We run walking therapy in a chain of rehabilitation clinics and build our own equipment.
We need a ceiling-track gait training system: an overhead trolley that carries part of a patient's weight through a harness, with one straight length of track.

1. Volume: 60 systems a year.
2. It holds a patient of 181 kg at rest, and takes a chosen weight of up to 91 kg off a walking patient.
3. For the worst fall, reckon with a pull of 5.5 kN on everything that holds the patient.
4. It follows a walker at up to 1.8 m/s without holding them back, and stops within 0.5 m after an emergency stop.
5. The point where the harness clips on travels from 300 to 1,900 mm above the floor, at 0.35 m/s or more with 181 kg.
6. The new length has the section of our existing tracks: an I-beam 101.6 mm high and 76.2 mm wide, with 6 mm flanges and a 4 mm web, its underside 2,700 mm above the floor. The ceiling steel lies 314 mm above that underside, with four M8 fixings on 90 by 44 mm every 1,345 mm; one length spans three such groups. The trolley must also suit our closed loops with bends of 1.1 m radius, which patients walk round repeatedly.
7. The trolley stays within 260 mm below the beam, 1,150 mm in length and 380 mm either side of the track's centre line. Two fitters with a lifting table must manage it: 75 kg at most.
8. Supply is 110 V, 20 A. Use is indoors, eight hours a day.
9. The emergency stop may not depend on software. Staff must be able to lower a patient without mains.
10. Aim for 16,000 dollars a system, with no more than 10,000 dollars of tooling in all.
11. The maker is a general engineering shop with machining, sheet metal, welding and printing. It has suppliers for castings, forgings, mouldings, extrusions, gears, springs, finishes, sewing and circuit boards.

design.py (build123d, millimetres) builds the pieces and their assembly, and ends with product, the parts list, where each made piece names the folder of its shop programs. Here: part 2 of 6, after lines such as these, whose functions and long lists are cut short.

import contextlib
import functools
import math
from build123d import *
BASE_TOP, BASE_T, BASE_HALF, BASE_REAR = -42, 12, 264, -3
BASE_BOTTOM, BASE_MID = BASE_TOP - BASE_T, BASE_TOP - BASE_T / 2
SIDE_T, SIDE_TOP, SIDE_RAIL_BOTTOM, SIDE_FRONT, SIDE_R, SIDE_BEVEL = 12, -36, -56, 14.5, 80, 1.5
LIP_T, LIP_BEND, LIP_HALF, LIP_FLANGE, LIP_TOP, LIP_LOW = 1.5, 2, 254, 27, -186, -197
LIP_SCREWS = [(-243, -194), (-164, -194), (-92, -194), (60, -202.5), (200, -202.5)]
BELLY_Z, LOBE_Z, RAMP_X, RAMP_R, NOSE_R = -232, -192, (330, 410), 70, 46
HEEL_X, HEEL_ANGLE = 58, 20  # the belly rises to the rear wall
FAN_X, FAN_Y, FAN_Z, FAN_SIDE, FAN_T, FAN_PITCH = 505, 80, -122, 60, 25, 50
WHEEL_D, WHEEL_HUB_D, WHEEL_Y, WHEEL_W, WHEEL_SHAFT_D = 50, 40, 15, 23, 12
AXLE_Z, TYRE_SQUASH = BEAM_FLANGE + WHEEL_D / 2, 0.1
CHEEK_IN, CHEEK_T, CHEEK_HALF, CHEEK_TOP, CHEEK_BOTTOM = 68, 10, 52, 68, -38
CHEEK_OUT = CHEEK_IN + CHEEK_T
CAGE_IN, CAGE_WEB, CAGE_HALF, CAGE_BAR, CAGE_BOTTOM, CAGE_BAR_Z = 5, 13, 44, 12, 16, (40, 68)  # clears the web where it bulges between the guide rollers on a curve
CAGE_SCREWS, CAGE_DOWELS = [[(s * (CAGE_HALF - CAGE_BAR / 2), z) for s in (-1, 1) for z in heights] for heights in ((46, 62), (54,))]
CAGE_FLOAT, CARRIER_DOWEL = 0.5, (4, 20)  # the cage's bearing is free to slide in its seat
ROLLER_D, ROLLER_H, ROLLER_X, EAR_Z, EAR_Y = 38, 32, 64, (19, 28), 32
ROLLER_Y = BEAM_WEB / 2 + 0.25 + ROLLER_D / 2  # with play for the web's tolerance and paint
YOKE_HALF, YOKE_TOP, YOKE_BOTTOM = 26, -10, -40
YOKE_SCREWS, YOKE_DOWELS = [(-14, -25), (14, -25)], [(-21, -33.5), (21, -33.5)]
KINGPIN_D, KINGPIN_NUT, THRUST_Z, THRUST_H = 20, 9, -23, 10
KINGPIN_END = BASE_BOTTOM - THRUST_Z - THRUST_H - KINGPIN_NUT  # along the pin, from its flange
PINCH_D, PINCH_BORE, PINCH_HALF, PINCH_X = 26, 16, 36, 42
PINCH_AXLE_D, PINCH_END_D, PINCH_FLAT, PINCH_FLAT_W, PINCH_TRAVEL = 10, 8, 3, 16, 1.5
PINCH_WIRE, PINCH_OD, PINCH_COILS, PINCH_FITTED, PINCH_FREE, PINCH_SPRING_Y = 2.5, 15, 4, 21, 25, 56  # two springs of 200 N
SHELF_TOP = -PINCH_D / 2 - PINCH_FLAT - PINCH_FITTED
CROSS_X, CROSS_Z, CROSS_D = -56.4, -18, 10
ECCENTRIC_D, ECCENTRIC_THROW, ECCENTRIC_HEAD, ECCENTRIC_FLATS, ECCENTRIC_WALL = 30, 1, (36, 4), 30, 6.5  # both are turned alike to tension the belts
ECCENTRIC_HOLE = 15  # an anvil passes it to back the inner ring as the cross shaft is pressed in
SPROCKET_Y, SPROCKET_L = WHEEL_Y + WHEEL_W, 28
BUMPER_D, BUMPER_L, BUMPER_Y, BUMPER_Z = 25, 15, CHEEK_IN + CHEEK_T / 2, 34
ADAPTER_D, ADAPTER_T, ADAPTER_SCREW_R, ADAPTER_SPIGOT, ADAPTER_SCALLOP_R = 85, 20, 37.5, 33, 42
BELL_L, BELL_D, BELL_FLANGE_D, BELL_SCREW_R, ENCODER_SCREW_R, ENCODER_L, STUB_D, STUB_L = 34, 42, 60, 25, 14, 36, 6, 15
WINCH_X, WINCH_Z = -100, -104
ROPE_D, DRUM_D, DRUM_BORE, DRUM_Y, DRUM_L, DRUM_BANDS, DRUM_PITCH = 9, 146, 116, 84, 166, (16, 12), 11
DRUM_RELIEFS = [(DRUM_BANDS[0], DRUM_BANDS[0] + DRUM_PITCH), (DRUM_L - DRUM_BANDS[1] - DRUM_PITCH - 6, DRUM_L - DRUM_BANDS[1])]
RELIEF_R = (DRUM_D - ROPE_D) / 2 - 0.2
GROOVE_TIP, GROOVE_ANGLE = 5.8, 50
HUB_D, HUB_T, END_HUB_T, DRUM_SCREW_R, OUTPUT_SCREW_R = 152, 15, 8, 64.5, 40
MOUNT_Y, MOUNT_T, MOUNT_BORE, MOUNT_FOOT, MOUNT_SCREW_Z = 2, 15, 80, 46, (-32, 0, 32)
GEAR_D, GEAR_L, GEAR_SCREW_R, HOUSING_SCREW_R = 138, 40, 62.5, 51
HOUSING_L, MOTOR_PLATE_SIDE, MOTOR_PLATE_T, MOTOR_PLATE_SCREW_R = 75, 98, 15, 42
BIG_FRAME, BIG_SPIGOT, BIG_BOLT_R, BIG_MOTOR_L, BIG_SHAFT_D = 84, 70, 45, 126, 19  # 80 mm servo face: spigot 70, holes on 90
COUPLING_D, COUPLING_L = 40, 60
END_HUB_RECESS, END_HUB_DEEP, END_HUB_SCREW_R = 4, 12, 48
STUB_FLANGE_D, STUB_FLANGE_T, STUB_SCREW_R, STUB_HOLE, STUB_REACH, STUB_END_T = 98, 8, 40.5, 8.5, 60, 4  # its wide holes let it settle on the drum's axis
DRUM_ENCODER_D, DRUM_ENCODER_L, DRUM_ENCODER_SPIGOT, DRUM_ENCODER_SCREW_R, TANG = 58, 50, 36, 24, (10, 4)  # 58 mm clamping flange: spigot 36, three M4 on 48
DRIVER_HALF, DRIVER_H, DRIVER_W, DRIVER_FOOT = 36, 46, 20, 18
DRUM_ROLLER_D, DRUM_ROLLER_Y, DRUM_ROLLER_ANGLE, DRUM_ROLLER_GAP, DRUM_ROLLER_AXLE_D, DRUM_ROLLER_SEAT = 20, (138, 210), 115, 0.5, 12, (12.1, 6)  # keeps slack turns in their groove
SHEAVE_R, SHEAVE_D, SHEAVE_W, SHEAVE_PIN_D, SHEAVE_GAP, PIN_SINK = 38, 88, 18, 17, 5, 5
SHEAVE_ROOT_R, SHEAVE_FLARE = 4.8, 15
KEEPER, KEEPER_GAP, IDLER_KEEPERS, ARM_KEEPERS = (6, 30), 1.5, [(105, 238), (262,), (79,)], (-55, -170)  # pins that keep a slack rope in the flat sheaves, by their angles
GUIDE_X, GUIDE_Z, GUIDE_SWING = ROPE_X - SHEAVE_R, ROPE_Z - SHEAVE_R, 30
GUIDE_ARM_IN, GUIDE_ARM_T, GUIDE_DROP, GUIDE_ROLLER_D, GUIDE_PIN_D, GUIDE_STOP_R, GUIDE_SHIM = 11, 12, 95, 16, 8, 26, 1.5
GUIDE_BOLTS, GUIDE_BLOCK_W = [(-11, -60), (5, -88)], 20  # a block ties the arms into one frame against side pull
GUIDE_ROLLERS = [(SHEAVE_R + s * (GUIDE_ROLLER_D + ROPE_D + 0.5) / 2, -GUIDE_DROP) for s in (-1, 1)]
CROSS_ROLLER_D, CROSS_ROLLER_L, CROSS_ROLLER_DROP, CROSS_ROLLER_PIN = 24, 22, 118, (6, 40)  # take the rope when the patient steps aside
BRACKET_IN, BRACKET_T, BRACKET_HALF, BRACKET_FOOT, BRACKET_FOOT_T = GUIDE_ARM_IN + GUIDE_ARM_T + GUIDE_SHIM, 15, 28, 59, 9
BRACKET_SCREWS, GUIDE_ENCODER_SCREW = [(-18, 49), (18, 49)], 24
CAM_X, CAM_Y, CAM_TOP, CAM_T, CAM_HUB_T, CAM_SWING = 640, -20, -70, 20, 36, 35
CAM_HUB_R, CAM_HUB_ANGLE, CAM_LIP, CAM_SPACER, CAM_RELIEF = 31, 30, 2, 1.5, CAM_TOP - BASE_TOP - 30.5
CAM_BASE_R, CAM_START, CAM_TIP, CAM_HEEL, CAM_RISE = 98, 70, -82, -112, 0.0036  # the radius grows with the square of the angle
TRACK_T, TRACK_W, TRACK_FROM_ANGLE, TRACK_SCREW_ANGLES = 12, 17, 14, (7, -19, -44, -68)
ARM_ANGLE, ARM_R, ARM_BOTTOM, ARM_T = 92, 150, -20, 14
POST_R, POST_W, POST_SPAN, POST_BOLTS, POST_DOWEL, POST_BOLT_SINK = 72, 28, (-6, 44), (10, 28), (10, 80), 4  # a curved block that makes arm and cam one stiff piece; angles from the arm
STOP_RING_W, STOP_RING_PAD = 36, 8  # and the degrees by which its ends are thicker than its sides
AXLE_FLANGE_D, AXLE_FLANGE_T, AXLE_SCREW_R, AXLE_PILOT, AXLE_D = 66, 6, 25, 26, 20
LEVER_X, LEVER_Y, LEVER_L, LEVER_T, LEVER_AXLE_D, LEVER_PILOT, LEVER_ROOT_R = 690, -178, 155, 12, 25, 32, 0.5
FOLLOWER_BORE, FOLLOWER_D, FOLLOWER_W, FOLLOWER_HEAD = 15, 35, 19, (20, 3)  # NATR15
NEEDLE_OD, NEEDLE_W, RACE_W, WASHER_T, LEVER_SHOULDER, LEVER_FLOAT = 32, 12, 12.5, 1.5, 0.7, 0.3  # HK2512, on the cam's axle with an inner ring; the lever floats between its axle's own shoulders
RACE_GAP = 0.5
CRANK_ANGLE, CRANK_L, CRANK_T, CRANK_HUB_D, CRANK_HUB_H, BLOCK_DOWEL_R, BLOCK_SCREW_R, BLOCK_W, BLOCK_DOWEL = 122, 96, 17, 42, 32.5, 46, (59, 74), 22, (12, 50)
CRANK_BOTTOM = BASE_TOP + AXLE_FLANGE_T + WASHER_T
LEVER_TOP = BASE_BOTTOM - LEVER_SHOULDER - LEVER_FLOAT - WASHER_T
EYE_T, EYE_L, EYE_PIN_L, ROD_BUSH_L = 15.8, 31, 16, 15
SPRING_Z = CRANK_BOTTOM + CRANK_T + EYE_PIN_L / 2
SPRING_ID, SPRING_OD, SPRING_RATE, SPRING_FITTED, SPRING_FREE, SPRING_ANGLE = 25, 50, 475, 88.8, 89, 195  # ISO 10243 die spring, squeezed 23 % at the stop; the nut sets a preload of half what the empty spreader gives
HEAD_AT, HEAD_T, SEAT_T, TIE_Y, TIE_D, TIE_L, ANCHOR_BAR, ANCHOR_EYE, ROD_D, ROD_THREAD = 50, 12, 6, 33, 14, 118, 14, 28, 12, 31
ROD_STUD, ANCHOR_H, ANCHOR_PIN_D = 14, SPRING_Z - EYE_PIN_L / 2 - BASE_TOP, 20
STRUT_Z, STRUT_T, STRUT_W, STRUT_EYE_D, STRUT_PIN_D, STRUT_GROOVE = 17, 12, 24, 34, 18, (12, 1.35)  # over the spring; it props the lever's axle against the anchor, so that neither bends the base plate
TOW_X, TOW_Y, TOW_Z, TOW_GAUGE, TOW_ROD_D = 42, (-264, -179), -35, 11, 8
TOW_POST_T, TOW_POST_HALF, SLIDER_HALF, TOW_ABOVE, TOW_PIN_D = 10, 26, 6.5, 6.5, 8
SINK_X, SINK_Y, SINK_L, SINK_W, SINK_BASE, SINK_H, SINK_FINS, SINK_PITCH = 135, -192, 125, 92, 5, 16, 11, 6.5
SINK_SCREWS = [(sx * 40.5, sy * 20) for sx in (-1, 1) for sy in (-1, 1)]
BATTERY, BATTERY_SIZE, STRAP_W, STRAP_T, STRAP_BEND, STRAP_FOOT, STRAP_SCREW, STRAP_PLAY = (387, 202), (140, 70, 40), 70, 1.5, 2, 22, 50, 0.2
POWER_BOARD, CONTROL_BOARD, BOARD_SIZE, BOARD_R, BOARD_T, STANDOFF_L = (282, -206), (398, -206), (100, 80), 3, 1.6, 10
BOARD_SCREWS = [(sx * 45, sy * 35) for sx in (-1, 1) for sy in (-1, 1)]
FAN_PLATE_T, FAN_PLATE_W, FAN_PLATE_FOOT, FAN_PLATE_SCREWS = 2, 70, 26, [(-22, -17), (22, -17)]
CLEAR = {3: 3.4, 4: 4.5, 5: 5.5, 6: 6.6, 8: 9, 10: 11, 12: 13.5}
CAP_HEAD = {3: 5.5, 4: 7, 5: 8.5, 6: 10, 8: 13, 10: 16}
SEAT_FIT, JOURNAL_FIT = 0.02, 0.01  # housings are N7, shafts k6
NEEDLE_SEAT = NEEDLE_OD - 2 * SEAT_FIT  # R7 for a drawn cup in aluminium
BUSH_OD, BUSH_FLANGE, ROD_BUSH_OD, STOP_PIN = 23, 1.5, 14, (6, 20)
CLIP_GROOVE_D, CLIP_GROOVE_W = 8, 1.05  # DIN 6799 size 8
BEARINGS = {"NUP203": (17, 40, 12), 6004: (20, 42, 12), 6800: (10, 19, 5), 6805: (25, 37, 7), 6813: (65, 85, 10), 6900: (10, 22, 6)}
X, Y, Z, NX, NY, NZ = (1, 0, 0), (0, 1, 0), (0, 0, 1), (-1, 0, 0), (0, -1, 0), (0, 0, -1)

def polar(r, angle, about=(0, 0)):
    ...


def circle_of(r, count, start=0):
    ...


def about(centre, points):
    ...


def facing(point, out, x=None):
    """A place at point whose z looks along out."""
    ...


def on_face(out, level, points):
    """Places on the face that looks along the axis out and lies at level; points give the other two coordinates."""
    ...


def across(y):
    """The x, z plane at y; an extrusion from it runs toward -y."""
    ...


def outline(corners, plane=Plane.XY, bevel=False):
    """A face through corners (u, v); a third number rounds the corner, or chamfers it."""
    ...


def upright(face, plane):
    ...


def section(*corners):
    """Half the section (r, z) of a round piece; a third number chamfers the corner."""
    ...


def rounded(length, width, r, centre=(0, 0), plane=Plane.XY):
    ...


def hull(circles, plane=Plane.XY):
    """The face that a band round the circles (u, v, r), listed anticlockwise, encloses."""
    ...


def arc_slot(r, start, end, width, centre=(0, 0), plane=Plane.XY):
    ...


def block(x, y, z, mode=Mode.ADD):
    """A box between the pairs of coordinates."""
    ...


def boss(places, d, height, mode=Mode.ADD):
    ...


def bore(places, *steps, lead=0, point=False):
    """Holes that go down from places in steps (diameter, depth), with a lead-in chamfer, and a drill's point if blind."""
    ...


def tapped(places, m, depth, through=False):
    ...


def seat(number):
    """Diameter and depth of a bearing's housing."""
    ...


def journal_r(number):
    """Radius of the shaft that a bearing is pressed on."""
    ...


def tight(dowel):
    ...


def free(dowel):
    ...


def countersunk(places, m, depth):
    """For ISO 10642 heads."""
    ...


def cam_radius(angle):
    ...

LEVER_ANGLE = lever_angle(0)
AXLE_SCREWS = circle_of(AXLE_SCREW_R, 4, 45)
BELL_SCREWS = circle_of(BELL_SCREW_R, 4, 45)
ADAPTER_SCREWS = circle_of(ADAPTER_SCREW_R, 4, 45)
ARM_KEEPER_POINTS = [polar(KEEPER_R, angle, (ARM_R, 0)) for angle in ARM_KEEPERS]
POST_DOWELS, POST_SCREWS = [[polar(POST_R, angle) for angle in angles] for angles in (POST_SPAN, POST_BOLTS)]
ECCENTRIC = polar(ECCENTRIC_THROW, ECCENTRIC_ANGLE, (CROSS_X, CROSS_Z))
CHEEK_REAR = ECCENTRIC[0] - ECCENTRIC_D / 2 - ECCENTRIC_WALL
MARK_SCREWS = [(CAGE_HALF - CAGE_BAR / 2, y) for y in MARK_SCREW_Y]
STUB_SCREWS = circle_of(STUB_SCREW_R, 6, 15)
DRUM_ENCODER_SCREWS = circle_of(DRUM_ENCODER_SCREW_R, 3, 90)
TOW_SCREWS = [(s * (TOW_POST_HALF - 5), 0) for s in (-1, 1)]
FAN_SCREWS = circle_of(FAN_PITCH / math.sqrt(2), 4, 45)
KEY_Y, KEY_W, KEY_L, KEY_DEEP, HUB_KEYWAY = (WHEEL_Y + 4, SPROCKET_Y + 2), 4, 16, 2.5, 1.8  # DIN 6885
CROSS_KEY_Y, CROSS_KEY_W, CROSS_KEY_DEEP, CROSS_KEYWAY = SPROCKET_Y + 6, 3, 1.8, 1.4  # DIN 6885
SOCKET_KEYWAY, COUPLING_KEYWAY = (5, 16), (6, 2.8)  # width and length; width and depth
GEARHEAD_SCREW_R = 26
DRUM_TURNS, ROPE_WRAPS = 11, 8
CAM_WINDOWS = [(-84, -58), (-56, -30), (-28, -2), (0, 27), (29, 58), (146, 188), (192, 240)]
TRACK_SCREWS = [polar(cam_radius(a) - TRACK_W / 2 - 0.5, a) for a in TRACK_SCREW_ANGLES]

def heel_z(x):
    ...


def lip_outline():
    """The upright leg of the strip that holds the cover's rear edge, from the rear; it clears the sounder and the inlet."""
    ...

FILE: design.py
def make_cover_lip():
    knee = heel_z(0)
    tip = polar(LIP_FLANGE, -HEEL_ANGLE, (0, knee))
    strip = [(0, LIP_TOP), (-LIP_T, LIP_TOP), (-LIP_T, knee - LIP_T * math.tan(math.radians(45 - HEEL_ANGLE / 2)), LIP_BEND + LIP_T), polar(LIP_T, -90 - HEEL_ANGLE, tip), tip, (0, knee, LIP_BEND)]
    with BuildPart() as lip:
        extrude(outline(strip, across(LIP_HALF)), 2 * LIP_HALF)
        extrude(outline(lip_outline() + [(LIP_HALF, BELLY_Z), (-LIP_HALF, BELLY_Z)], Plane.YZ.offset(-5)), 50, mode=Mode.INTERSECT)
        bore(on_face(NX, -LIP_T, LIP_SCREWS), (CLEAR[4], LIP_T))
    return lip.part


def sink_section():
    fins = [(SINK_PITCH * (k - (SINK_FINS - 1) / 2) + u, z) for k in reversed(range(SINK_FINS)) for u, z in ((1.3, SINK_BASE), (0.9, SINK_H), (-0.9, SINK_H), (-1.3, SINK_BASE))]
    return [(-SINK_W / 2, 0), (SINK_W / 2, 0), (SINK_W / 2, SINK_BASE), *fins, (-SINK_W / 2, SINK_BASE)]


def make_heat_sink():
    with BuildPart() as sink:
        extrude(outline(sink_section(), across(SINK_L / 2)), SINK_L)
        bore(on_face(Z, SINK_BASE, SINK_SCREWS), (CLEAR[4], SINK_BASE))
    return sink.part


def hat_strap(half, high, width, foot, screw):
    """A strip bent round a room of 2 x half by high, with a screw in each foot."""
    t, r = STRAP_T, STRAP_BEND
    left = [(-half - t - foot, 0), (-half, 0, r + t), (-half, high, r)], [(-half - t, high + t, r + t), (-half - t, t, r), (-half - t - foot, t)]
    flipped = [[(-c[0], *c[1:]) for c in reversed(run)] for run in left]
    with BuildPart() as strap:
        extrude(outline(left[0] + flipped[0] + flipped[1] + left[1], Plane.YZ.offset(-width / 2)), width)
        bore(on_face(Z, t, [(0, -screw), (0, screw)]), (CLEAR[4], t))
    return strap.part


def make_battery_strap():
    return hat_strap(BATTERY_SIZE[1] / 2 + STRAP_PLAY, BATTERY_SIZE[2], STRAP_W, STRAP_FOOT, STRAP_SCREW)


def make_fan_plate():
    t, drop = FAN_PLATE_T, BASE_BOTTOM - FAN_Z
    with BuildPart() as plate:
        extrude(outline([(-FAN_PLATE_FOOT, 0), (-FAN_PLATE_FOOT, -t), (0, -t, t), (0, -drop - 34), (t, -drop - 34), (t, 0, 2 * t)], Plane.YZ.offset(-FAN_PLATE_W / 2)), FAN_PLATE_W)
        bore(on_face(Y, t, [(0, -drop)]), (57, t))
        bore(on_face(Y, t, about((0, -drop), FAN_SCREWS)), (CLEAR[4], t))
        bore(on_face(Z, 0, FAN_PLATE_SCREWS), (CLEAR[4], t))
    return plate.part


def make_tow_post():
    high = TOW_Z - BASE_TOP
    with BuildPart() as post:
        extrude(outline([(-TOW_POST_HALF, 0), (TOW_POST_HALF, 0), (TOW_POST_HALF, high + TOW_ABOVE, 2), (-TOW_POST_HALF, high + TOW_ABOVE, 2)], across(TOW_POST_T / 2)), TOW_POST_T)
        bore(on_face(Y, TOW_POST_T / 2, [(-TOW_GAUGE, high), (TOW_GAUGE, high)]), (TOW_ROD_D + 0.2, 7), lead=0.5)
        bore(on_face(Z, high + TOW_ABOVE, TOW_SCREWS), (CLEAR[4], high + TOW_ABOVE))
    return post.part


def make_tow_rod():
    r, length = TOW_ROD_D / 2, TOW_Y[1] - TOW_Y[0] - 2 * (TOW_POST_T - 7)
    with BuildPart() as rod:
        revolve(section((0, 0), (r, 0, 0.5), (r, length, 0.5), (0, length)), Axis.Z)
    return rod.part


def make_tow_slider():
    with BuildPart() as slider:
        extrude(rounded(40, 2 * SLIDER_HALF, 3, plane=Plane.XY.offset(-TOW_ABOVE)), 2 * TOW_ABOVE)
        bore(on_face(Y, SLIDER_HALF, [(-TOW_GAUGE, 0), (TOW_GAUGE, 0)]), (TOW_ROD_D + 0.2, 2 * SLIDER_HALF))
        bore([Pos(0, 0, TOW_ABOVE)], (TOW_PIN_D + 0.2, 2 * TOW_ABOVE), lead=0.5)  # takes the collector's pin
    return slider.part


def make_board():
    with BuildPart() as board:
        extrude(rounded(*BOARD_SIZE, BOARD_R), BOARD_T)
        bore(on_face(Z, BOARD_T, BOARD_SCREWS), (3.2, BOARD_T))
    return board.part


def make_power_board():
    return make_board()


def make_control_board():
    return make_board()


# ---------------------------------------------------------------- carriers


def cheek(driven):
    """A carrier's side plate on the +y side."""
    half, axle = CHEEK_HALF, (0, AXLE_Z)
    rear = [(-half, 14, 10), (CHEEK_REAR, CROSS_Z + 12, 10), (CHEEK_REAR, CHEEK_BOTTOM, 12)] if driven else [(-half, 16, 8), (-27, -4, 10), (-27, CHEEK_BOTTOM, 5)]
    with BuildPart() as plate:
        extrude(outline([(half, CHEEK_BOTTOM, 12), (half, CHEEK_TOP, 8), (-half, CHEEK_TOP, 8), *rear], across(CHEEK_OUT)), CHEEK_T)
        bore(on_face(NY, CHEEK_IN, [axle]), seat(6805), (ADAPTER_SPIGOT, CHEEK_T), lead=0.5)
        bore(on_face(Y, CHEEK_OUT, CAGE_SCREWS), (CLEAR[6], CHEEK_T))
        bore(on_face(Y, CHEEK_OUT, CAGE_DOWELS + YOKE_DOWELS), (free(CARRIER_DOWEL), CHEEK_T))
        extrude(hull([(PINCH_X, s * PINCH_TRAVEL - PINCH_D / 2, PINCH_END_D / 2 + 0.05) for s in (-1, 1)], across(CHEEK_OUT)), CHEEK_T, mode=Mode.SUBTRACT)
        bore(on_face(Y, CHEEK_OUT, YOKE_SCREWS), (CLEAR[8], CHEEK_T))
        if driven:
            bore(on_face(NY, CHEEK_IN, [ECCENTRIC]), (ECCENTRIC_D, CHEEK_T), lead=0.5)
            tapped(on_face(NX, CHEEK_REAR, [(CHEEK_OUT - CHEEK_T / 2, ECCENTRIC[1])]), 5, ECCENTRIC_WALL + 1, through=True)
            countersunk(on_face(NY, CHEEK_IN, about(axle, ADAPTER_SCREWS)), 5, CHEEK_T)
        else:
            tapped(on_face(Y, CHEEK_OUT, about(axle, BELL_SCREWS)), 4, CHEEK_T, through=True)
        tapped(on_face(NX if driven else X, -half if driven else half, [(BUMPER_Y, BUMPER_Z)]), 5, 10)
    return plate.part


def make_motor_cheek():
    return cheek(True)


def make_drive_cheek():
    with BuildPart() as plate:
        mirror(cheek(True), Plane.XZ)
    return plate.part


def make_encoder_cheek():
    return cheek(False)


def make_free_cheek():
    with BuildPart() as plate:
        mirror(cheek(False), Plane.XZ)
    return plate.part


def make_wheel_cage():
    tip, inner = ROLLER_X + 10, CAGE_HALF - CAGE_BAR
    right = [(inner, CAGE_BOTTOM), (inner + 8, EAR_Z[0], 10), (tip, EAR_Z[0]), (tip, EAR_Z[1]), (CAGE_HALF, EAR_Z[1], 6.2), (CAGE_HALF, CAGE_BAR_Z[1])]
    with BuildPart() as cage:
        extrude(outline(right + [(-c[0], *c[1:]) for c in reversed(right)], across(CAGE_WEB)), CAGE_WEB - CAGE_IN)
        for s in (-1, 1):
            block((s * inner, s * CAGE_HALF), (CAGE_WEB, CHEEK_IN), CAGE_BAR_Z)
            block((s * (CAGE_HALF + 7), s * tip), (CAGE_WEB, EAR_Y), EAR_Z)
        bore(on_face(Y, CAGE_WEB, [(0, AXLE_Z)]), (BEARINGS[6900][1] + 0.01, BEARINGS[6900][2] + CAGE_FLOAT), (18, CAGE_WEB - CAGE_IN), lead=0.5)
        tapped(on_face(Y, CHEEK_IN, CAGE_SCREWS), 6, 12)
        bore(on_face(Y, CHEEK_IN, CAGE_DOWELS), (tight(CARRIER_DOWEL), 12), point=True)
        tapped(on_face(Z, CAGE_BAR_Z[1], MARK_SCREWS), 3, 9)
        bore(on_face(Z, EAR_Z[1], [(-ROLLER_X, ROLLER_Y), (ROLLER_X, ROLLER_Y)]), (8.2, EAR_Z[1] - EAR_Z[0]))
    return cage.part


def make_carrier_yoke():
    with BuildPart() as yoke:
        block((-YOKE_HALF, YOKE_HALF), (-CHEEK_IN, CHEEK_IN), (YOKE_BOTTOM, YOKE_TOP))
        block((YOKE_HALF, PINCH_X + PINCH_OD / 2 + 1), (-CHEEK_IN, CHEEK_IN), (YOKE_BOTTOM, SHELF_TOP))
        boss(on_face(Z, SHELF_TOP, [(PINCH_X, s * PINCH_SPRING_Y) for s in (-1, 1)]), PINCH_OD - 2 * PINCH_WIRE - 0.5, 6)
        bore(on_face(Z, YOKE_TOP, [(0, 0)]), (35.2, YOKE_TOP - THRUST_Z), (BUSH_OD, YOKE_TOP - YOKE_BOTTOM), lead=0.5)
        bore(on_face(NZ, YOKE_BOTTOM, [(0, 0)]), (BUSH_OD, 2), lead=0.5)
        for side in (-1, 1):
            block((side * (YOKE_HALF - 6), side * YOKE_HALF), (-CHEEK_IN, CHEEK_IN), (YOKE_TOP - 6, YOKE_TOP), Mode.SUBTRACT)  # clears the belts
            tapped(on_face((0, side, 0), side * CHEEK_IN, YOKE_SCREWS), 8, 17)
            bore(on_face((0, side, 0), side * CHEEK_IN, YOKE_DOWELS), (tight(CARRIER_DOWEL), 12), point=True)
    return yoke.part


def make_kingpin():
    """Goes up through the base plate, which lies on its flange."""
    r = KINGPIN_D / 2 - 0.02
    return flanged_axle([(r, KINGPIN_END, 0.7), (r, 1 - BASE_T, 1), (AXLE_PILOT / 2 - 0.01, 1 - BASE_T, 0.5)], [])


def wheel_shaft(sprocket, *end):
    """Along z as it lies along y in the carrier, from the inner bearing to the cheek."""
    r, small, big, collar = WHEEL_SHAFT_D / 2 - 0.01, journal_r(6900), journal_r(6805), SPROCKET_Y + SPROCKET_L
    middle = [(r, collar)] if sprocket else [(r, SPROCKET_Y), (9, SPROCKET_Y), (9, collar)]
    with BuildPart() as shaft:
        revolve(section((0, CAGE_WEB - 6), (small, CAGE_WEB - 6, 0.5), (small, WHEEL_Y), (r, WHEEL_Y, 0.4), *middle, (14, collar), (14, CHEEK_IN), (big, CHEEK_IN), *end, (0, end[-1][1])), Axis.Z)
        for start in KEY_Y[:1 + sprocket]:
            extrude(rounded(KEY_W, KEY_L, KEY_W / 2, (0, start + KEY_L / 2), Plane.YZ.offset(WHEEL_SHAFT_D / 2)), -KEY_DEEP, mode=Mode.SUBTRACT)
    return shaft.part


def make_drive_shaft():
    end, (width, length) = CHEEK_OUT + ADAPTER_T - 4, SOCKET_KEYWAY
    with BuildPart() as shaft:
        add(wheel_shaft(True, (journal_r(6805), end, 0.5)))
        bore([facing((0, 0, end), Z)], (14, 19), lead=0.5, point=True)
        extrude(rounded(width, 2 * length, width / 2, (0, end), Plane.YZ.offset(5)), 10, mode=Mode.SUBTRACT)  # for the gearhead's key
    return shaft.part


def make_second_shaft():
    return wheel_shaft(True, (journal_r(6805), CHEEK_OUT - 1, 0.5))


def make_free_shaft():
    return wheel_shaft(False, (journal_r(6805), CHEEK_OUT - 1, 0.5), (STUB_D / 2, CHEEK_OUT - 1), (STUB_D / 2, CHEEK_OUT + STUB_L, 0.5))


def make_cross_shaft():
    r, end = journal_r(6900), CHEEK_IN + 6
    with BuildPart() as shaft:
        revolve(section((0, -end), (r, -end, 0.5), (r, -SPROCKET_Y), (7, -SPROCKET_Y, 0.5), (7, SPROCKET_Y, 0.5), (r, SPROCKET_Y), (r, end, 0.5), (0, end)), Axis.Z)
        for s in (-1, 1):
            extrude(rounded(CROSS_KEY_W, KEY_L, CROSS_KEY_W / 2, (0, s * (CROSS_KEY_Y + KEY_L / 2)), Plane.YZ.offset(CROSS_D / 2 - CROSS_KEY_DEEP)), r, mode=Mode.SUBTRACT)
    return shaft.part


def ring(bore_d, outer_d, length, lead=0.3):
    with BuildPart() as part:
        revolve(section((bore_d / 2, 0, lead), (outer_d / 2, 0, lead), (outer_d / 2, length, lead), (bore_d / 2, length, lead)), Axis.Z)
    return part.part

def make_shaft_spacer():
    with BuildPart() as spacer:  # its small end bears on a bearing's inner ring
        revolve(section((5.05, 0), (6.9, 0), (6.9, 0.5), (8.5, 0.5), (8.5, 2), (5.05, 2)), Axis.Z)
    return spacer.part


def make_wheel_hub():
    with BuildPart() as hub:
        revolve(section((WHEEL_SHAFT_D / 2, 0, 0.3), (WHEEL_HUB_D / 2, 0), (WHEEL_HUB_D / 2, WHEEL_W), (WHEEL_SHAFT_D / 2, WHEEL_W, 0.3)), Axis.Z)
        block((0, WHEEL_SHAFT_D / 2 + HUB_KEYWAY), (-KEY_W / 2, KEY_W / 2), (0, WHEEL_W), Mode.SUBTRACT)
    return hub.part


def make_tyre():
    with BuildPart() as tyre:
        revolve(outline([(WHEEL_HUB_D / 2, 0), (WHEEL_D / 2 + TYRE_SQUASH, 0, 1.5), (WHEEL_D / 2 + TYRE_SQUASH, WHEEL_W, 1.5), (WHEEL_HUB_D / 2, WHEEL_W)], Plane.XZ), Axis.Z)
    return tyre.part


def eccentric_blank():
    r, (head_d, head_t) = ECCENTRIC_D / 2 - 0.02, ECCENTRIC_HEAD
    return turned((0, 0), (r, 0, 0.5), (r, CHEEK_T), (head_d / 2, CHEEK_T), (head_d / 2, CHEEK_T + head_t, 0.5), (0, CHEEK_T + head_t))


def make_belt_eccentric():
    with BuildPart() as cup:
        add(eccentric_blank())
        bore([facing((-ECCENTRIC_THROW, 0, 0), NZ)], seat(6900), (18, CHEEK_T - 2), (ECCENTRIC_HOLE, CHEEK_T + ECCENTRIC_HEAD[1]), lead=0.5)
        for s in (-1, 1):
            block((s * ECCENTRIC_FLATS / 2, s * ECCENTRIC_D), (-ECCENTRIC_D, ECCENTRIC_D), (CHEEK_T + 1, 2 * CHEEK_T), Mode.SUBTRACT)
    return cup.part


def make_pinch_axle():
    r, end, shoulder = PINCH_AXLE_D / 2 - 0.01, PINCH_END_D / 2, PINCH_HALF - BEARINGS[6800][2]
    half = [(r + 1, shoulder), (r, shoulder), (r, CHEEK_IN - 0.2, 0.3), (end, CHEEK_IN - 0.2), (end, CHEEK_OUT - 1, 0.5), (0, CHEEK_OUT - 1)]
    with BuildPart() as axle:
        revolve(section(*[(c[0], -c[1], *c[2:]) for c in reversed(half)], *half), Axis.Z)
        for s in (-1, 1):  # the springs bear on these flats
            block((-r, r), (PINCH_FLAT, r + 1), (s * PINCH_SPRING_Y - PINCH_FLAT_W / 2, s * PINCH_SPRING_Y + PINCH_FLAT_W / 2), Mode.SUBTRACT)
    return axle.part


def make_pinch_roller():
    r, (_, outside, width) = PINCH_D / 2, BEARINGS[6800]
    half = [(PINCH_BORE / 2, PINCH_HALF - width), (outside / 2 - 0.04, PINCH_HALF - width), (outside / 2 - 0.04, PINCH_HALF, 0.4), (r, PINCH_HALF, 0.5)]
    return turned(*half, *[(c[0], -c[1], *c[2:]) for c in reversed(half)])


def make_pinch_spring():
    return ring(PINCH_OD - 2 * PINCH_WIRE, PINCH_OD, PINCH_FITTED, 0)


def make_gearhead_adapter():
    r = ADAPTER_D / 2
    with BuildPart() as adapter:
        revolve(section((14.5, -2), (ADAPTER_SPIGOT / 2 - 0.01, -2, 0.4), (ADAPTER_SPIGOT / 2 - 0.01, 0), (r, 0), (r, ADAPTER_T), (20, ADAPTER_T, 0.5), (20, ADAPTER_T - 4), (14.5, ADAPTER_T - 4)), Axis.Z)
        boss(on_face(Z, 0, circle_of(ADAPTER_SCALLOP_R, 8, 22.5)), 14, ADAPTER_T, Mode.SUBTRACT)
        tapped(on_face(NZ, 0, ADAPTER_SCREWS), 5, 12)
        bore(on_face(NZ, 0, circle_of(GEARHEAD_SCREW_R, 4, 45)), (9.5, 10), (CLEAR[5], ADAPTER_T))
    return adapter.part


def make_encoder_bell():
    r, flange = BELL_D / 2, BELL_FLANGE_D / 2
    with BuildPart() as bell:
        revolve(section((18, 0, 0.5), (flange, 0), (flange, 5, 0.5), (r, 5), (r, BELL_L, 0.5), (10, BELL_L, 0.5), (10, BELL_L - 4), (18, BELL_L - 4)), Axis.Z)
        bore(on_face(Z, 5, BELL_SCREWS), (CLEAR[4], 5))
        bore(on_face(Z, BELL_L, circle_of(ENCODER_SCREW_R, 3)), (CLEAR[3], 4))
        bore([facing((0, s * r, 17), (0, s, 0)) for s in (-1, 1)], (16, 8))  # to reach the coupling's screws
    return bell.part


# ---------------------------------------------------------------- winch


def make_winch_mount():
    reach = -WINCH_X
    with BuildPart() as mount:  # about the winch's axis; x runs to the rear wall
        extrude(hull([(0, 0, SIDE_R), (reach - 2, 2 - MOUNT_FOOT, 2), (reach - 2, MOUNT_FOOT - 2, 2)]), -MOUNT_T)
        bore([Location()], (MOUNT_BORE, MOUNT_T), lead=0.5)
        tapped(on_face(Z, 0, circle_of(GEAR_SCREW_R, 8, 22.5)), 6, MOUNT_T, through=True)
        countersunk(on_face(Z, 0, circle_of(HOUSING_SCREW_R, 4)), 6, MOUNT_T)
        tapped(on_face(X, reach, [(z, -MOUNT_T / 2) for z in MOUNT_SCREW_Z]), 8, 22)
    return mount.part


def make_coupling_housing():
    pilot, spigot = MOUNT_BORE / 2 - 0.01, BIG_SPIGOT / 2 - 0.01
    with BuildPart() as housing:
        revolve(section((30, -4, 0.5), (pilot, -4, 0.5), (pilot, 0), (59, 0), (59, 12, 2), (45, 12), (45, HOUSING_L - 24), (50, HOUSING_L - 24), (50, HOUSING_L), (spigot, HOUSING_L), (spigot, HOUSING_L + 3, 0.5), (30, HOUSING_L + 3, 0.5)), Axis.Z)
        tapped(on_face(NZ, 0, circle_of(HOUSING_SCREW_R, 4)), 6, 12, through=True)
        tapped(on_face(Z, HOUSING_L, circle_of(MOTOR_PLATE_SCREW_R, 4)), 5, 12)
        bore([facing((*polar(45, a), 42), (*polar(1, a), 0), Z) for a in range(45, 360, 90)], (14, 18))  # to reach the coupling's set screw
    return housing.part


def make_motor_plate():
    half = MOTOR_PLATE_SIDE / 2
    with BuildPart() as plate:
        extrude(outline([(u * half, v * half, 14) for u, v in ((-1, -1), (1, -1), (1, 1), (-1, 1))], bevel=True), MOTOR_PLATE_T)
        bore([facing((0, 0, MOTOR_PLATE_T), Z)], (BIG_SPIGOT, MOTOR_PLATE_T), lead=0.5)
        countersunk(on_face(Z, MOTOR_PLATE_T, circle_of(MOTOR_PLATE_SCREW_R, 4)), 5, MOTOR_PLATE_T)
        tapped(on_face(Z, MOTOR_PLATE_T, circle_of(BIG_BOLT_R, 4, 45)), 5, MOTOR_PLATE_T, through=True)
    return plate.part


def make_winch_coupling():
    with BuildPart() as sleeve:
        add(ring(BIG_SHAFT_D, COUPLING_D, COUPLING_L, 0.5))
        block((0, BIG_SHAFT_D / 2 + COUPLING_KEYWAY[1]), (-COUPLING_KEYWAY[0] / 2, COUPLING_KEYWAY[0] / 2), (0, COUPLING_L), Mode.SUBTRACT)
        tapped([facing((0, COUPLING_D / 2, 18), Y)], 6, 12, through=True)
    return sleeve.part


def drum_blank():
    return ring(DRUM_BORE, DRUM_D, DRUM_L, 0.5)


def make_drum():
    r, root = DRUM_D / 2, DRUM_D / 2 - ROPE_D / 2
    start, flank = DRUM_BANDS[0], (ROPE_D / 2 + 0.5) * math.tan(math.radians(GROOVE_ANGLE / 2))
    first = start + DRUM_PITCH / 2
    groove = section((root, first - GROOVE_TIP / 2), (r + 0.5, first - GROOVE_TIP / 2 - flank), (r + 0.5, first + GROOVE_TIP / 2 + flank), (root, first + GROOVE_TIP / 2))
    turn = Solid.sweep(groove, Wire([Edge.make_helix(DRUM_PITCH, DRUM_PITCH, r, (0, 0, first))]), is_frenet=True)
    with BuildPart() as drum:
        add(drum_blank())
        for k in range(DRUM_TURNS):
            add(turn.moved(Pos(0, 0, k * DRUM_PITCH)), mode=Mode.SUBTRACT)
        for z0, z1 in DRUM_RELIEFS:  # the groove runs out into a relief at each end
            revolve(section((RELIEF_R, z0), (r + 1, z0), (r + 1, z1), (RELIEF_R, z1)), Axis.Z, mode=Mode.SUBTRACT)
        tapped(on_face(NZ, 0, circle_of(DRUM_SCREW_R, 8, 22.5)), 6, 12)
        tapped(on_face(Z, DRUM_L, circle_of(DRUM_SCREW_R, 4, 45)), 5, 9.5)
        bore([facing((0, -r, first), NY)], (10, 18))  # the rope's end goes through to its stop sleeve
        bore([facing((0, r, first), Y)], (18, 18))  # a new rope comes out here to take its sleeve, and is drawn back
        tapped([facing((0, -r, start / 2), NY)], 8, 16, through=True)
    return drum.part


def make_drive_hub():
    r, pilot = HUB_D / 2, DRUM_BORE / 2 - 0.02
    with BuildPart() as hub:
        revolve(section((19, -4, 0.5), (24.99, -4, 0.5), (24.99, 0), (r, 0, 1), (r, HUB_T, 0.5), (pilot, HUB_T), (pilot, HUB_T + 5, 0.5), (19, HUB_T + 5, 0.5)), Axis.Z)
        bore(on_face(NZ, 0, circle_of(DRUM_SCREW_R, 8, 22.5)), (CLEAR[6], HUB_T))
        bore(on_face(NZ, 0, circle_of(OUTPUT_SCREW_R, 6)), (CLEAR[8], HUB_T + 5))
    return hub.part


def make_end_hub():
    r, pilot, floor, (housing, width) = HUB_D / 2, DRUM_BORE / 2 - 0.02, END_HUB_T - END_HUB_RECESS, seat(6813)
    recess, lip = STUB_FLANGE_D / 2 + 2, housing / 2 - 3
    with BuildPart() as hub:
        revolve(section((lip, -END_HUB_DEEP), (pilot - 2, -END_HUB_DEEP, 0.5), (pilot - 2, -4), (pilot, -4, 0.5), (pilot, 0), (r, 0, 0.5), (r, END_HUB_T, 1), (recess, END_HUB_T, 0.5), (recess, floor),
                        (housing / 2, floor, 0.5), (housing / 2, floor - width), (lip, floor - width)), Axis.Z)
        countersunk(on_face(Z, END_HUB_T, circle_of(DRUM_SCREW_R, 4, 45)), 5, END_HUB_T)
        tapped(on_face(NZ, -END_HUB_DEEP, circle_of(END_HUB_SCREW_R, 2, 90)), 4, 10)
    return hub.part


def make_drum_stub():
    """Stands on the side plate and reaches into the drum, whose bearing slides on it; the encoder lies in its hollow."""
    r, inside, flange, end = BEARINGS[6813][0] / 2 - 0.015, DRUM_ENCODER_D / 2 + 0.5, STUB_FLANGE_D / 2, STUB_REACH + STUB_END_T
    with BuildPart() as stub:
        revolve(section((inside, 0, 0.5), (flange, 0, 0.5), (flange, STUB_FLANGE_T, 0.5), (r, STUB_FLANGE_T), (r, end, 1), (DRUM_ENCODER_SPIGOT / 2 + 0.03, end), (DRUM_ENCODER_SPIGOT / 2 + 0.03, STUB_REACH, 0.5), (inside, STUB_REACH)), Axis.Z)
        tapped(on_face(NZ, 0, STUB_SCREWS), 6, STUB_FLANGE_T, through=True)
        bore(on_face(Z, end, DRUM_ENCODER_SCREWS), (CLEAR[4], STUB_END_T))
    return stub.part


def tang_slot(z=0):
    return rounded(TANG[1] + 0.2, TANG[0] + 3, 0.5, plane=Plane.XY.offset(z))


def make_encoder_driver():
    """Reaches round the stub's end; its slot turns the encoder's tang, so that nothing is to be clamped inside the drum."""
    with BuildPart() as driver:
        add(hat_strap(DRIVER_HALF, DRIVER_H, DRIVER_W, DRIVER_FOOT, END_HUB_SCREW_R))
        extrude(tang_slot(DRIVER_H), STRAP_T, mode=Mode.SUBTRACT)
    return driver.part


def drum_roller_grooves():
    """Where the grooves for the roller's E-clips start."""
    return DRUM_ROLLER_Y[0] - 0.2 - CLIP_GROOVE_W, DRUM_ROLLER_Y[1] + 0.2


def make_drum_roller_axle():
    r, start, end = DRUM_ROLLER_AXLE_D / 2, DRUM_ROLLER_Y[0] - 4, BASE_HALF + DRUM_ROLLER_SEAT[1]
    with BuildPart() as axle:
        revolve(section((0, start), (r, start, 0.5), (r, end, 0.5), (0, end)), Axis.Z)
        tapped([Pos(0, 0, end)], 6, 12)
        for z in drum_roller_grooves():
            revolve(section((CLIP_GROOVE_D / 2, z), (r + 1, z), (r + 1, z + CLIP_GROOVE_W), (CLIP_GROOVE_D / 2, z + CLIP_GROOVE_W)), Axis.Z, mode=Mode.SUBTRACT)
    return axle.part


def make_drum_roller():
    return ring(DRUM_ROLLER_AXLE_D + 0.2, DRUM_ROLLER_D, DRUM_ROLLER_Y[1] - DRUM_ROLLER_Y[0], 0.5)


# ---------------------------------------------------------------- sheaves and rope guide


def make_sheave():
    half, r, root, housing = SHEAVE_W / 2, SHEAVE_D / 2, SHEAVE_R - ROPE_D / 2, seat("NUP203")[0] / 2
    flare = SHEAVE_ROOT_R * math.tan(math.radians(45 - SHEAVE_FLARE / 2))
    mouth = flare + (r - root) * math.tan(math.radians(SHEAVE_FLARE))
    with BuildPart() as sheave:
        revolve(section((17.5, -half), (r, -half, 0.5), (r, half, 0.5), (housing, half, 0.5), (housing, 7.85), (21.25, 7.85), (21.25, 6), (housing, 6), (housing, -6), (17.5, -6)), Axis.Z)  # DIN 472 groove
        revolve(outline([(root, -flare, SHEAVE_ROOT_R), (r, -mouth), (r, mouth), (root, flare, SHEAVE_ROOT_R)], Plane.XZ), Axis.Z, mode=Mode.SUBTRACT)
        bore(on_face(Z, half, circle_of(27.3, 10)), (8, SHEAVE_W))
    return sheave.part


def make_sheave_pin():
    r, length = SHEAVE_PIN_D / 2, 12 + SHEAVE_GAP + PIN_SINK
    with BuildPart() as pin:
        revolve(section((0, 0), (r, 0, 0.5), (r, length), (11.5, length), (11.5, length + 3, 0.8), (0, length + 3)), Axis.Z)
        tapped([facing((0, 0, 0), NZ)], 10, length + 3, through=True)
    return pin.part


def make_sheave_spacer():
    return ring(SHEAVE_PIN_D + 0.1, 23, SHEAVE_GAP, 0)


def make_guide_bracket():
    high, out = BASE_TOP - GUIDE_Z, BRACKET_IN + BRACKET_T
    with BuildPart() as bracket:  # about the sheave's axis; its foot rests on top of the base plate
        extrude(outline([(-BRACKET_HALF, -30, 14), (BRACKET_HALF, -30, 14), (BRACKET_HALF, high + BRACKET_FOOT_T), (-BRACKET_HALF, high + BRACKET_FOOT_T)], across(out)), BRACKET_T)
        block((-BRACKET_HALF, BRACKET_HALF), (out, BRACKET_FOOT), (high, high + BRACKET_FOOT_T))
        bore(on_face(NY, BRACKET_IN, [(0, 0)]), seat("NUP203"), (32, BRACKET_T - 2), (SHEAVE_PIN_D + 1, BRACKET_T), lead=0.5)
        bore(on_face(NY, BRACKET_IN, [(0, GUIDE_STOP_R)]), (tight(STOP_PIN), BRACKET_T - 2.5), point=True)
        tapped(on_face(NY, BRACKET_IN, circle_of(GUIDE_ENCODER_SCREW, 2)), 3, BRACKET_T, through=True)
        bore(on_face(Z, high + BRACKET_FOOT_T, BRACKET_SCREWS), (CLEAR[6], BRACKET_FOOT_T))
    return bracket.part


def make_guide_axle():
    """Slides in under the base plate; the arms' set screws hold it, and turn the encoder on its stub."""
    r, end, tip = SHEAVE_PIN_D / 2 - 0.01, BRACKET_IN + BRACKET_T - 2, BRACKET_IN + BRACKET_T + STUB_L
    return turned((0, -end), (r, -end, 1), (r, end, 1), (STUB_D / 2, end), (STUB_D / 2, tip, 0.5), (0, tip))


def make_guide_arm():
    right, prong = SHEAVE_R + CROSS_ROLLER_PIN[1] / 2, 3
    head = [(*polar(GUIDE_STOP_R, 90 + k * GUIDE_SWING), 8) for k in (-1, 0, 1)]
    tips = [(SHEAVE_R + s * (CROSS_ROLLER_PIN[1] / 2 - prong), -CROSS_ROLLER_DROP - 4, prong) for s in (-1, 1)]
    with BuildPart() as arm:
        extrude(hull([*head, *[(*point, GUIDE_BLOCK_W / 2) for point in GUIDE_BOLTS], *tips, (*GUIDE_ROLLERS[1], right - GUIDE_ROLLERS[1][0])]), GUIDE_ARM_T)
        extrude(rounded(CROSS_ROLLER_L + 0.4, CROSS_ROLLER_D + 6, 3.2, (SHEAVE_R, -CROSS_ROLLER_DROP)), GUIDE_ARM_T, mode=Mode.SUBTRACT)  # the fork for a cross roller
        extrude(arc_slot(GUIDE_STOP_R, 90 - GUIDE_SWING + 1.1, 90 + GUIDE_SWING - 1.1, STOP_PIN[0] + 1), GUIDE_ARM_T, mode=Mode.SUBTRACT)  # runs on the stop pin, above the loaded part of the arm
        bore([facing((0, 0, GUIDE_ARM_T), Z)], (SHEAVE_PIN_D + 0.02, GUIDE_ARM_T), lead=0.5)
        bore(on_face(Z, GUIDE_ARM_T, GUIDE_ROLLERS), (CLEAR[4], GUIDE_ARM_T))
        bore(on_face(Z, GUIDE_ARM_T, GUIDE_BOLTS), (CLEAR[8], GUIDE_ARM_T))
        (pin, pin_deep), (lock, lock_deep) = guide_arm_holes()
        bore([pin], (tight(CROSS_ROLLER_PIN), pin_deep))
        tapped([lock], 5, lock_deep, through=True)
    return arm.part


def guide_arm_holes():
    """Place and depth of the cross roller's pin and of the axle's set screw."""
    return ((facing((SHEAVE_R + CROSS_ROLLER_PIN[1] / 2, -CROSS_ROLLER_DROP, GUIDE_ARM_T / 2), X), CROSS_ROLLER_PIN[1] + 6),
            (facing((GUIDE_BOLTS[0][0] - GUIDE_BLOCK_W / 2, 0, GUIDE_ARM_T / 2), NX), 14))


def make_guide_block():
    with BuildPart() as tie:
        extrude(hull([(*point, GUIDE_BLOCK_W / 2) for point in GUIDE_BOLTS]), 2 * GUIDE_ARM_IN)
        bore(on_face(Z, 2 * GUIDE_ARM_IN, GUIDE_BOLTS), (CLEAR[8], 2 * GUIDE_ARM_IN))
    return tie.part


def make_rope_roller():
    return ring(GUIDE_PIN_D + 0.2, GUIDE_ROLLER_D, 2 * GUIDE_ARM_IN - 0.4, 0.5)


def make_cross_roller():
    return ring(CROSS_ROLLER_PIN[0] + 0.2, CROSS_ROLLER_D, CROSS_ROLLER_L, 0.5)


def spacer_rod(d, length, m, depth):
    """A rod that is tapped at both ends."""
    with BuildPart() as rod:
        revolve(section((0, 0), (d / 2, 0, 0.4), (d / 2, length, 0.4), (0, length)), Axis.Z)
        for place in (facing((0, 0, 0), NZ), facing((0, 0, length), Z)):
            tapped([place], m, depth)
    return rod.part


def make_roller_pin():
    return spacer_rod(GUIDE_PIN_D, 2 * GUIDE_ARM_IN, 4, 7.5)


# ---------------------------------------------------------------- cam, lever and spring


def spiral(start, end, inset):
    return Edge.make_spline([Vector(*polar(cam_radius(a) - inset, a)) for a in [start + (end - start) * k / 24 for k in range(25)]])


def spiral_band(start, end, inner, outer, plane):
    a, b = spiral(start, end, inner), spiral(start, end, outer)
    return upright(Face(Wire([a, Edge.make_line(a @ 1, b @ 1), b, Edge.make_line(b @ 0, a @ 0)])), plane)


def cam_window(start, end):
    """The opening between two spokes."""
    corners = [(47, start + 4), (cam_radius(min(start, CAM_START)) - 25, start + 2), (cam_radius(min((start + end) / 2, CAM_START)) - 22, (start + end) / 2), (cam_radius(min(end, CAM_START)) - 25, end - 2), (47, end - 4)]
    return outline([(*polar(r, a), size) for (r, a), size in zip(corners, (4.5, 4.5, 20, 4.5, 4.5))])


def make_cam():
    rim, heel = spiral(CAM_TIP, CAM_START, 1), polar(CAM_BASE_R - 1, CAM_HEEL)
    under = Plane.XY.offset(-CAM_T)
    with BuildPart() as cam:
        with BuildSketch(under):
            with BuildLine():
                add(rim)
                ThreePointArc(rim @ 1, polar(CAM_BASE_R - 1, 180), heel)
                Line(heel, rim @ 0)
            make_face()
        extrude(amount=CAM_T)
        revolve(section((0, -CAM_HUB_T), (CAM_HUB_R, -CAM_HUB_T), (CAM_HUB_R + (CAM_HUB_T - CAM_T) * math.tan(math.radians(CAM_HUB_ANGLE)), -CAM_T), (0, -CAM_T)), Axis.Z)
        for start, end in CAM_WINDOWS:
            extrude(cam_window(start, end), -CAM_T, mode=Mode.SUBTRACT)
        with BuildSketch() as ledge:  # the steel track bears on its wall
            add(spiral_band(CAM_TIP - 6, TRACK_FROM_ANGLE + 9, TRACK_W + 0.05, -8, Plane.XY))
            fillet(ledge.vertices().sort_by_distance((0, 0, 0))[0], 9)
        extrude(amount=-TRACK_T, mode=Mode.SUBTRACT)
        bore([facing((0, 0, -CAM_HUB_T), NZ)], (seat(6004)[0], CAM_HUB_T - CAM_LIP - RACE_W - CAM_SPACER), (36, CAM_HUB_T - CAM_LIP - RACE_W), (NEEDLE_SEAT, CAM_HUB_T), lead=0.5)
        bore(on_face(Z, 0, [polar(POST_R, ARM_ANGLE + a) for a in POST_SPAN]), (free(POST_DOWEL), CAM_T), lead=0.5)
        bore(on_face(NZ, -CAM_T, [polar(POST_R, ARM_ANGLE + a) for a in POST_BOLTS]), (CAP_HEAD[10] + 2, POST_BOLT_SINK), (CLEAR[10], CAM_T))
        tapped(on_face(Z, -TRACK_T, TRACK_SCREWS), 5, CAM_T - TRACK_T, through=True)
        tapped(on_face(NZ, -CAM_HUB_T, BELL_SCREWS), 4, 9)
    return cam.part


def make_cam_track():
    with BuildPart() as track:
        extrude(spiral_band(CAM_TIP + 2, TRACK_FROM_ANGLE, TRACK_W, 0, Plane.XY), -TRACK_T)
        countersunk(on_face(Z, 0, TRACK_SCREWS), 5, TRACK_T)
    return track.part


def make_cam_arm():
    with BuildPart() as arm:
        extrude(hull([(0, 0, 30), (*ARM_KEEPER_POINTS[0], 7), (ARM_R, 0, 17), (*POST_DOWELS[1], POST_W / 2 + 2)]), ARM_T)
        boss([Pos(*polar(56, 88))], 48, ARM_T, Mode.SUBTRACT)  # clears the spring's cage at full swing
        bore(on_face(NZ, 0, [(0, 0)]), (NEEDLE_SEAT, RACE_W), (LEVER_AXLE_D + 2, RACE_W + RACE_GAP), (AXLE_D + 2, ARM_T), lead=0.5)
        bore(on_face(NZ, 0, [(ARM_R, 0)]), (SHEAVE_PIN_D, PIN_SINK + 0.3), (CLEAR[10], ARM_T), lead=0.5)
        bore(on_face(NZ, 0, POST_DOWELS), (free(POST_DOWEL), ARM_T), lead=0.5)
        bore(on_face(NZ, 0, ARM_KEEPER_POINTS), (tight(KEEPER), ARM_T))
        tapped(on_face(NZ, 0, POST_SCREWS), 10, ARM_T, through=True)
    return arm.part


def make_cam_post():
    high = ARM_BOTTOM - CAM_TOP
    with BuildPart() as post:
        extrude(arc_slot(POST_R, *POST_SPAN, POST_W), high)
        bore(on_face(Z, high, POST_DOWELS), (tight(POST_DOWEL), high), lead=0.5)
        bore(on_face(Z, high, POST_SCREWS), (CLEAR[10], high))
    return post.part


def make_stop_ring():
    with BuildPart() as pad:  # stretched over the post
        extrude(arc_slot(POST_R, POST_SPAN[0] - STOP_RING_PAD, POST_SPAN[1] + STOP_RING_PAD, STOP_RING_W), BASE_TOP - CAM_TOP)
        extrude(arc_slot(POST_R, *POST_SPAN, POST_W - 0.08), BASE_TOP - CAM_TOP, mode=Mode.SUBTRACT)
    return pad.part


def flanged_axle(below, above):
    """An axle whose flange lies on the base plate at z = 0; below ends with its pilot."""
    top = above[-1][1] if above else AXLE_FLANGE_T
    with BuildPart() as axle:
        revolve(section((0, below[0][1]), *below, (below[-1][0], 0), (AXLE_FLANGE_D / 2, 0), (AXLE_FLANGE_D / 2, AXLE_FLANGE_T, 0.5), *above, (0, top)), Axis.Z)
        countersunk(on_face(Z, AXLE_FLANGE_T, AXLE_SCREWS), 6, AXLE_FLANGE_T)
    return axle.part


def make_cam_axle():
    r, pilot, shoulder, arm = AXLE_D / 2, AXLE_PILOT / 2 - 0.01, CAM_TOP - BASE_TOP, ARM_BOTTOM - BASE_TOP
    journal, end = CAM_RELIEF + 3, shoulder - CAM_HUB_T - 1
    below = [(STUB_D / 2, end + 1 - STUB_L, 0.5), (STUB_D / 2, end), (8, end, 1.3), (8, CAM_RELIEF), (6.5, CAM_RELIEF), (6.5, journal), (r, journal, 0.5), (r, shoulder - CAM_LIP), (pilot, shoulder - CAM_LIP, 0.8)]
    return flanged_axle(below, [(pilot, AXLE_FLANGE_T), (pilot, arm, 0.8), (r + JOURNAL_FIT / 2, arm), (r + JOURNAL_FIT / 2, arm + RACE_W, 0.5)])


def make_cam_spacer():
    return ring(AXLE_D + 0.1, 24.5, CAM_SPACER, 0)


def clipped_pin(d, root, length, groove_d, groove_w):
    """Section of a pin that carries an eye under an E-clip, from its root up."""
    r, groove = d / 2 - 0.01, root + length
    return [(r, root), (r, groove), (groove_d / 2, groove), (groove_d / 2, groove + groove_w), (r, groove + groove_w), (r, groove + 4, 0.8), (0, groove + 4)]


def strut_pin():
    return clipped_pin(STRUT_PIN_D - 0.04, STRUT_Z - BASE_TOP, STRUT_T + 0.2, *STRUT_GROOVE)[:-1]


def lever_axle_rounds():
    """Diameter and span of the lower race, the pilot and the upper race."""
    race, shoulder = LEVER_AXLE_D - 0.02, -BASE_T - LEVER_SHOULDER
    return [(race, LEVER_TOP - LEVER_T - BASE_TOP, shoulder), (LEVER_PILOT - 0.02, shoulder, 0), (race, AXLE_FLANGE_T, STRUT_Z - BASE_TOP)]


def make_lever_axle(stock=0):
    """Case-hardened and ground, as the needles run on it."""
    (race, low, shoulder), (pilot, _, _), (_, _, high) = [(d / 2 + stock, start, end) for d, start, end in lever_axle_rounds()]
    roots = [(race, shoulder), (pilot, 0), (race, AXLE_FLANGE_T), strut_pin()[0]]
    with BuildPart() as axle:
        add(flanged_axle([(race, low, 0.8), roots[0], (pilot, shoulder, 0.4)], [roots[2], (race, high, 0.8), *strut_pin()]))
        fillet([e for e in axle.edges().filter_by(GeomType.CIRCLE) if any(math.dist((e.radius, e.arc_center.Z), root) < 0.01 for root in roots)], LEVER_ROOT_R)
    return axle.part


def make_follower_lever():
    """x lies along the crank."""
    dowel, pin, *screws = [(r, 0) for r in (BLOCK_DOWEL_R, CRANK_L, *BLOCK_SCREW_R)]
    follower = polar(LEVER_L, LEVER_ANGLE - CRANK_ANGLE)
    with BuildPart() as lever:
        extrude(hull([(0, 0, 23), (*follower, 17), (*pin, 14)]), -LEVER_T)
        extrude(hull([(*polar(50, -38), 9), (*polar(92, -51), 9), (*polar(70, -27), 9)]), -LEVER_T, mode=Mode.SUBTRACT)
        bore([Location()], (NEEDLE_OD - SEAT_FIT, LEVER_T), lead=0.5)
        bore(on_face(Z, 0, [dowel, pin]), (free(BLOCK_DOWEL), LEVER_T), lead=0.5)
        bore(on_face(Z, 0, [follower]), (FOLLOWER_HEAD[0] + 0.5, FOLLOWER_HEAD[1]), (FOLLOWER_BORE, LEVER_T))
        tapped(on_face(Z, 0, screws), 8, LEVER_T, through=True)
    return lever.part


def make_follower_stud():
    """Pressed down through the lever; its nut clamps the roller's inner ring against it."""
    r, (head_d, head_t), end = FOLLOWER_BORE / 2, FOLLOWER_HEAD, LEVER_T + FOLLOWER_W - 0.5
    shank = [(r + 0.02, head_t), (r + 0.02, LEVER_T - 1), (r - 0.01, LEVER_T), (r - 0.01, end, 0.4)]
    return turned((0, 0), (head_d / 2, 0, 0.5), (head_d / 2, head_t), *shank, (4.7, end), (4.7, end + 3), (6, end + 3), (6, end + 21, 1.2), (0, end + 21))


def make_spring_crank():
    with BuildPart() as crank:
        extrude(hull([(0, 0, CRANK_HUB_D / 2), (CRANK_L, 0, 14)]), CRANK_T)
        boss([Location()], CRANK_HUB_D, CRANK_HUB_H)  # brings its bearing level with the spring
        bore([Pos(0, 0, CRANK_HUB_H)], (NEEDLE_SEAT, NEEDLE_W), (LEVER_AXLE_D + 2, CRANK_HUB_H), lead=0.5)
        bore(on_face(Z, CRANK_T, [(r, 0) for r in BLOCK_SCREW_R]), (CLEAR[8], CRANK_T))
        bore(on_face(Z, CRANK_T, [(BLOCK_DOWEL_R, 0), (CRANK_L, 0)]), (tight(BLOCK_DOWEL), CRANK_T), lead=0.5)
    return crank.part

def make_crank_pin():
    """Pressed into the crank; below it, it is the second dowel through block and lever."""
    r, low = ROD_D / 2, LEVER_TOP - LEVER_T - CRANK_BOTTOM
    return turned((0, low), (r - 0.01, low, 0.8), (r - 0.01, 0), (r + 0.02, 1), (r + 0.02, CRANK_T - 1), *clipped_pin(ROD_D, CRANK_T, EYE_PIN_L, CLIP_GROOVE_D, CLIP_GROOVE_W))


def make_lever_block():
    high = CRANK_BOTTOM - LEVER_TOP
    with BuildPart() as spacer:
        extrude(hull([(r, 0, BLOCK_W / 2) for r in (BLOCK_DOWEL_R, CRANK_L)]), high)
        bore(on_face(Z, high, [(r, 0) for r in BLOCK_SCREW_R]), (CLEAR[8], high))
        bore(on_face(Z, high, [(BLOCK_DOWEL_R, 0), (CRANK_L, 0)]), (free(BLOCK_DOWEL), high), lead=0.5)
    return spacer.part


def make_pull_eye():
    with BuildPart() as eye:  # the spring's pieces lie along x, from the crank's pin
        extrude(hull([(0, 0, 12.5), (EYE_L - 3, -8, 3), (EYE_L - 3, 8, 3)], Plane.XY.offset(-EYE_T / 2)), EYE_T)
        bore([facing((0, 0, -EYE_T / 2), NZ)], (ROD_BUSH_OD, EYE_T), lead=0.5)
        tapped([facing((EYE_L, 0, 0), X)], 10, ROD_STUD + 2.5)
    return eye.part


def make_pull_rod():
    r, end = ROD_D / 2 - 0.02, HEAD_AT + HEAD_T + SPRING_FITTED + SEAT_T + 17 - EYE_L
    with BuildPart() as rod:
        revolve(section((0, -ROD_STUD), (5, -ROD_STUD, 1), (5, -2.5), (3.9, -2.5), (3.9, 0), (r, 0, 0.3), (r, end - ROD_THREAD - 3), (4.7, end - ROD_THREAD - 3), (4.7, end - ROD_THREAD), (6, end - ROD_THREAD), (6, end, 1.2), (0, end)), Axis.Z)
    return rod.part


def make_cage_head():
    """Its ears are no higher than the tie rods, and pass under the beam on a curve."""
    with BuildPart() as head:
        boss([Location()], SPRING_OD, HEAD_T)
        extrude(hull([(s * TIE_Y, 0, TIE_D / 2 + 0.5) for s in (-1, 1)]), HEAD_T)
        fillet([e for e in head.edges().filter_by(Axis.Z) if abs(math.hypot(e.center().X, e.center().Y) - SPRING_OD / 2) < 0.01], 6.2)
        boss([Pos(0, 0, HEAD_T)], SPRING_ID - 1, 8)
        bore([facing((0, 0, 0), NZ)], (ROD_BUSH_OD, HEAD_T + 8), lead=0.5)
        bore(on_face(NZ, 0, [(-TIE_Y, 0), (TIE_Y, 0)]), (CLEAR[8], HEAD_T))
    return head.part


def make_spring_seat():
    guide = SPRING_ID / 2 - 0.5
    with BuildPart() as washer:
        revolve(section((6.1, -8, 0.3), (guide, -8, 1), (guide, 0), (SPRING_OD / 2, 0), (SPRING_OD / 2, SEAT_T, 1), (6.1, SEAT_T, 0.3)), Axis.Z)
    return washer.part


def make_tie_rod():
    return spacer_rod(TIE_D, TIE_L, 8, 15)


def make_cage_yoke():
    half = TIE_Y + 8
    right = [(0, half, 2), (ANCHOR_BAR, half, 2), (ANCHOR_BAR, 22, 5), (ANCHOR_EYE + 19, 13, 12)]
    with BuildPart() as yoke:
        extrude(outline(right + [(x, -y, r) for x, y, r in reversed(right)], Plane.XY.offset(-EYE_T / 2)), EYE_T)
        bore([facing((ANCHOR_EYE, 0, -EYE_T / 2), NZ)], (BUSH_OD, EYE_T), lead=0.5)
        bore(on_face(NX, 0, [(-TIE_Y, 0), (TIE_Y, 0)]), (CLEAR[8], ANCHOR_BAR))
    return yoke.part


def make_anchor_post():
    r = ANCHOR_PIN_D / 2 - 0.02
    return flanged_axle([(AXLE_PILOT / 2 - 0.01, 1 - BASE_T, 0.5)], [(16, AXLE_FLANGE_T), (16, ANCHOR_H, 1), (r, ANCHOR_H), (r, STRUT_Z - BASE_TOP), *strut_pin()])


def make_anchor_sleeve():
    """Between the cage's yoke and the strut; it leaves the yoke free to swing."""
    return ring(ANCHOR_PIN_D + 0.2, 26, STRUT_Z - SPRING_Z - EYE_PIN_L / 2)
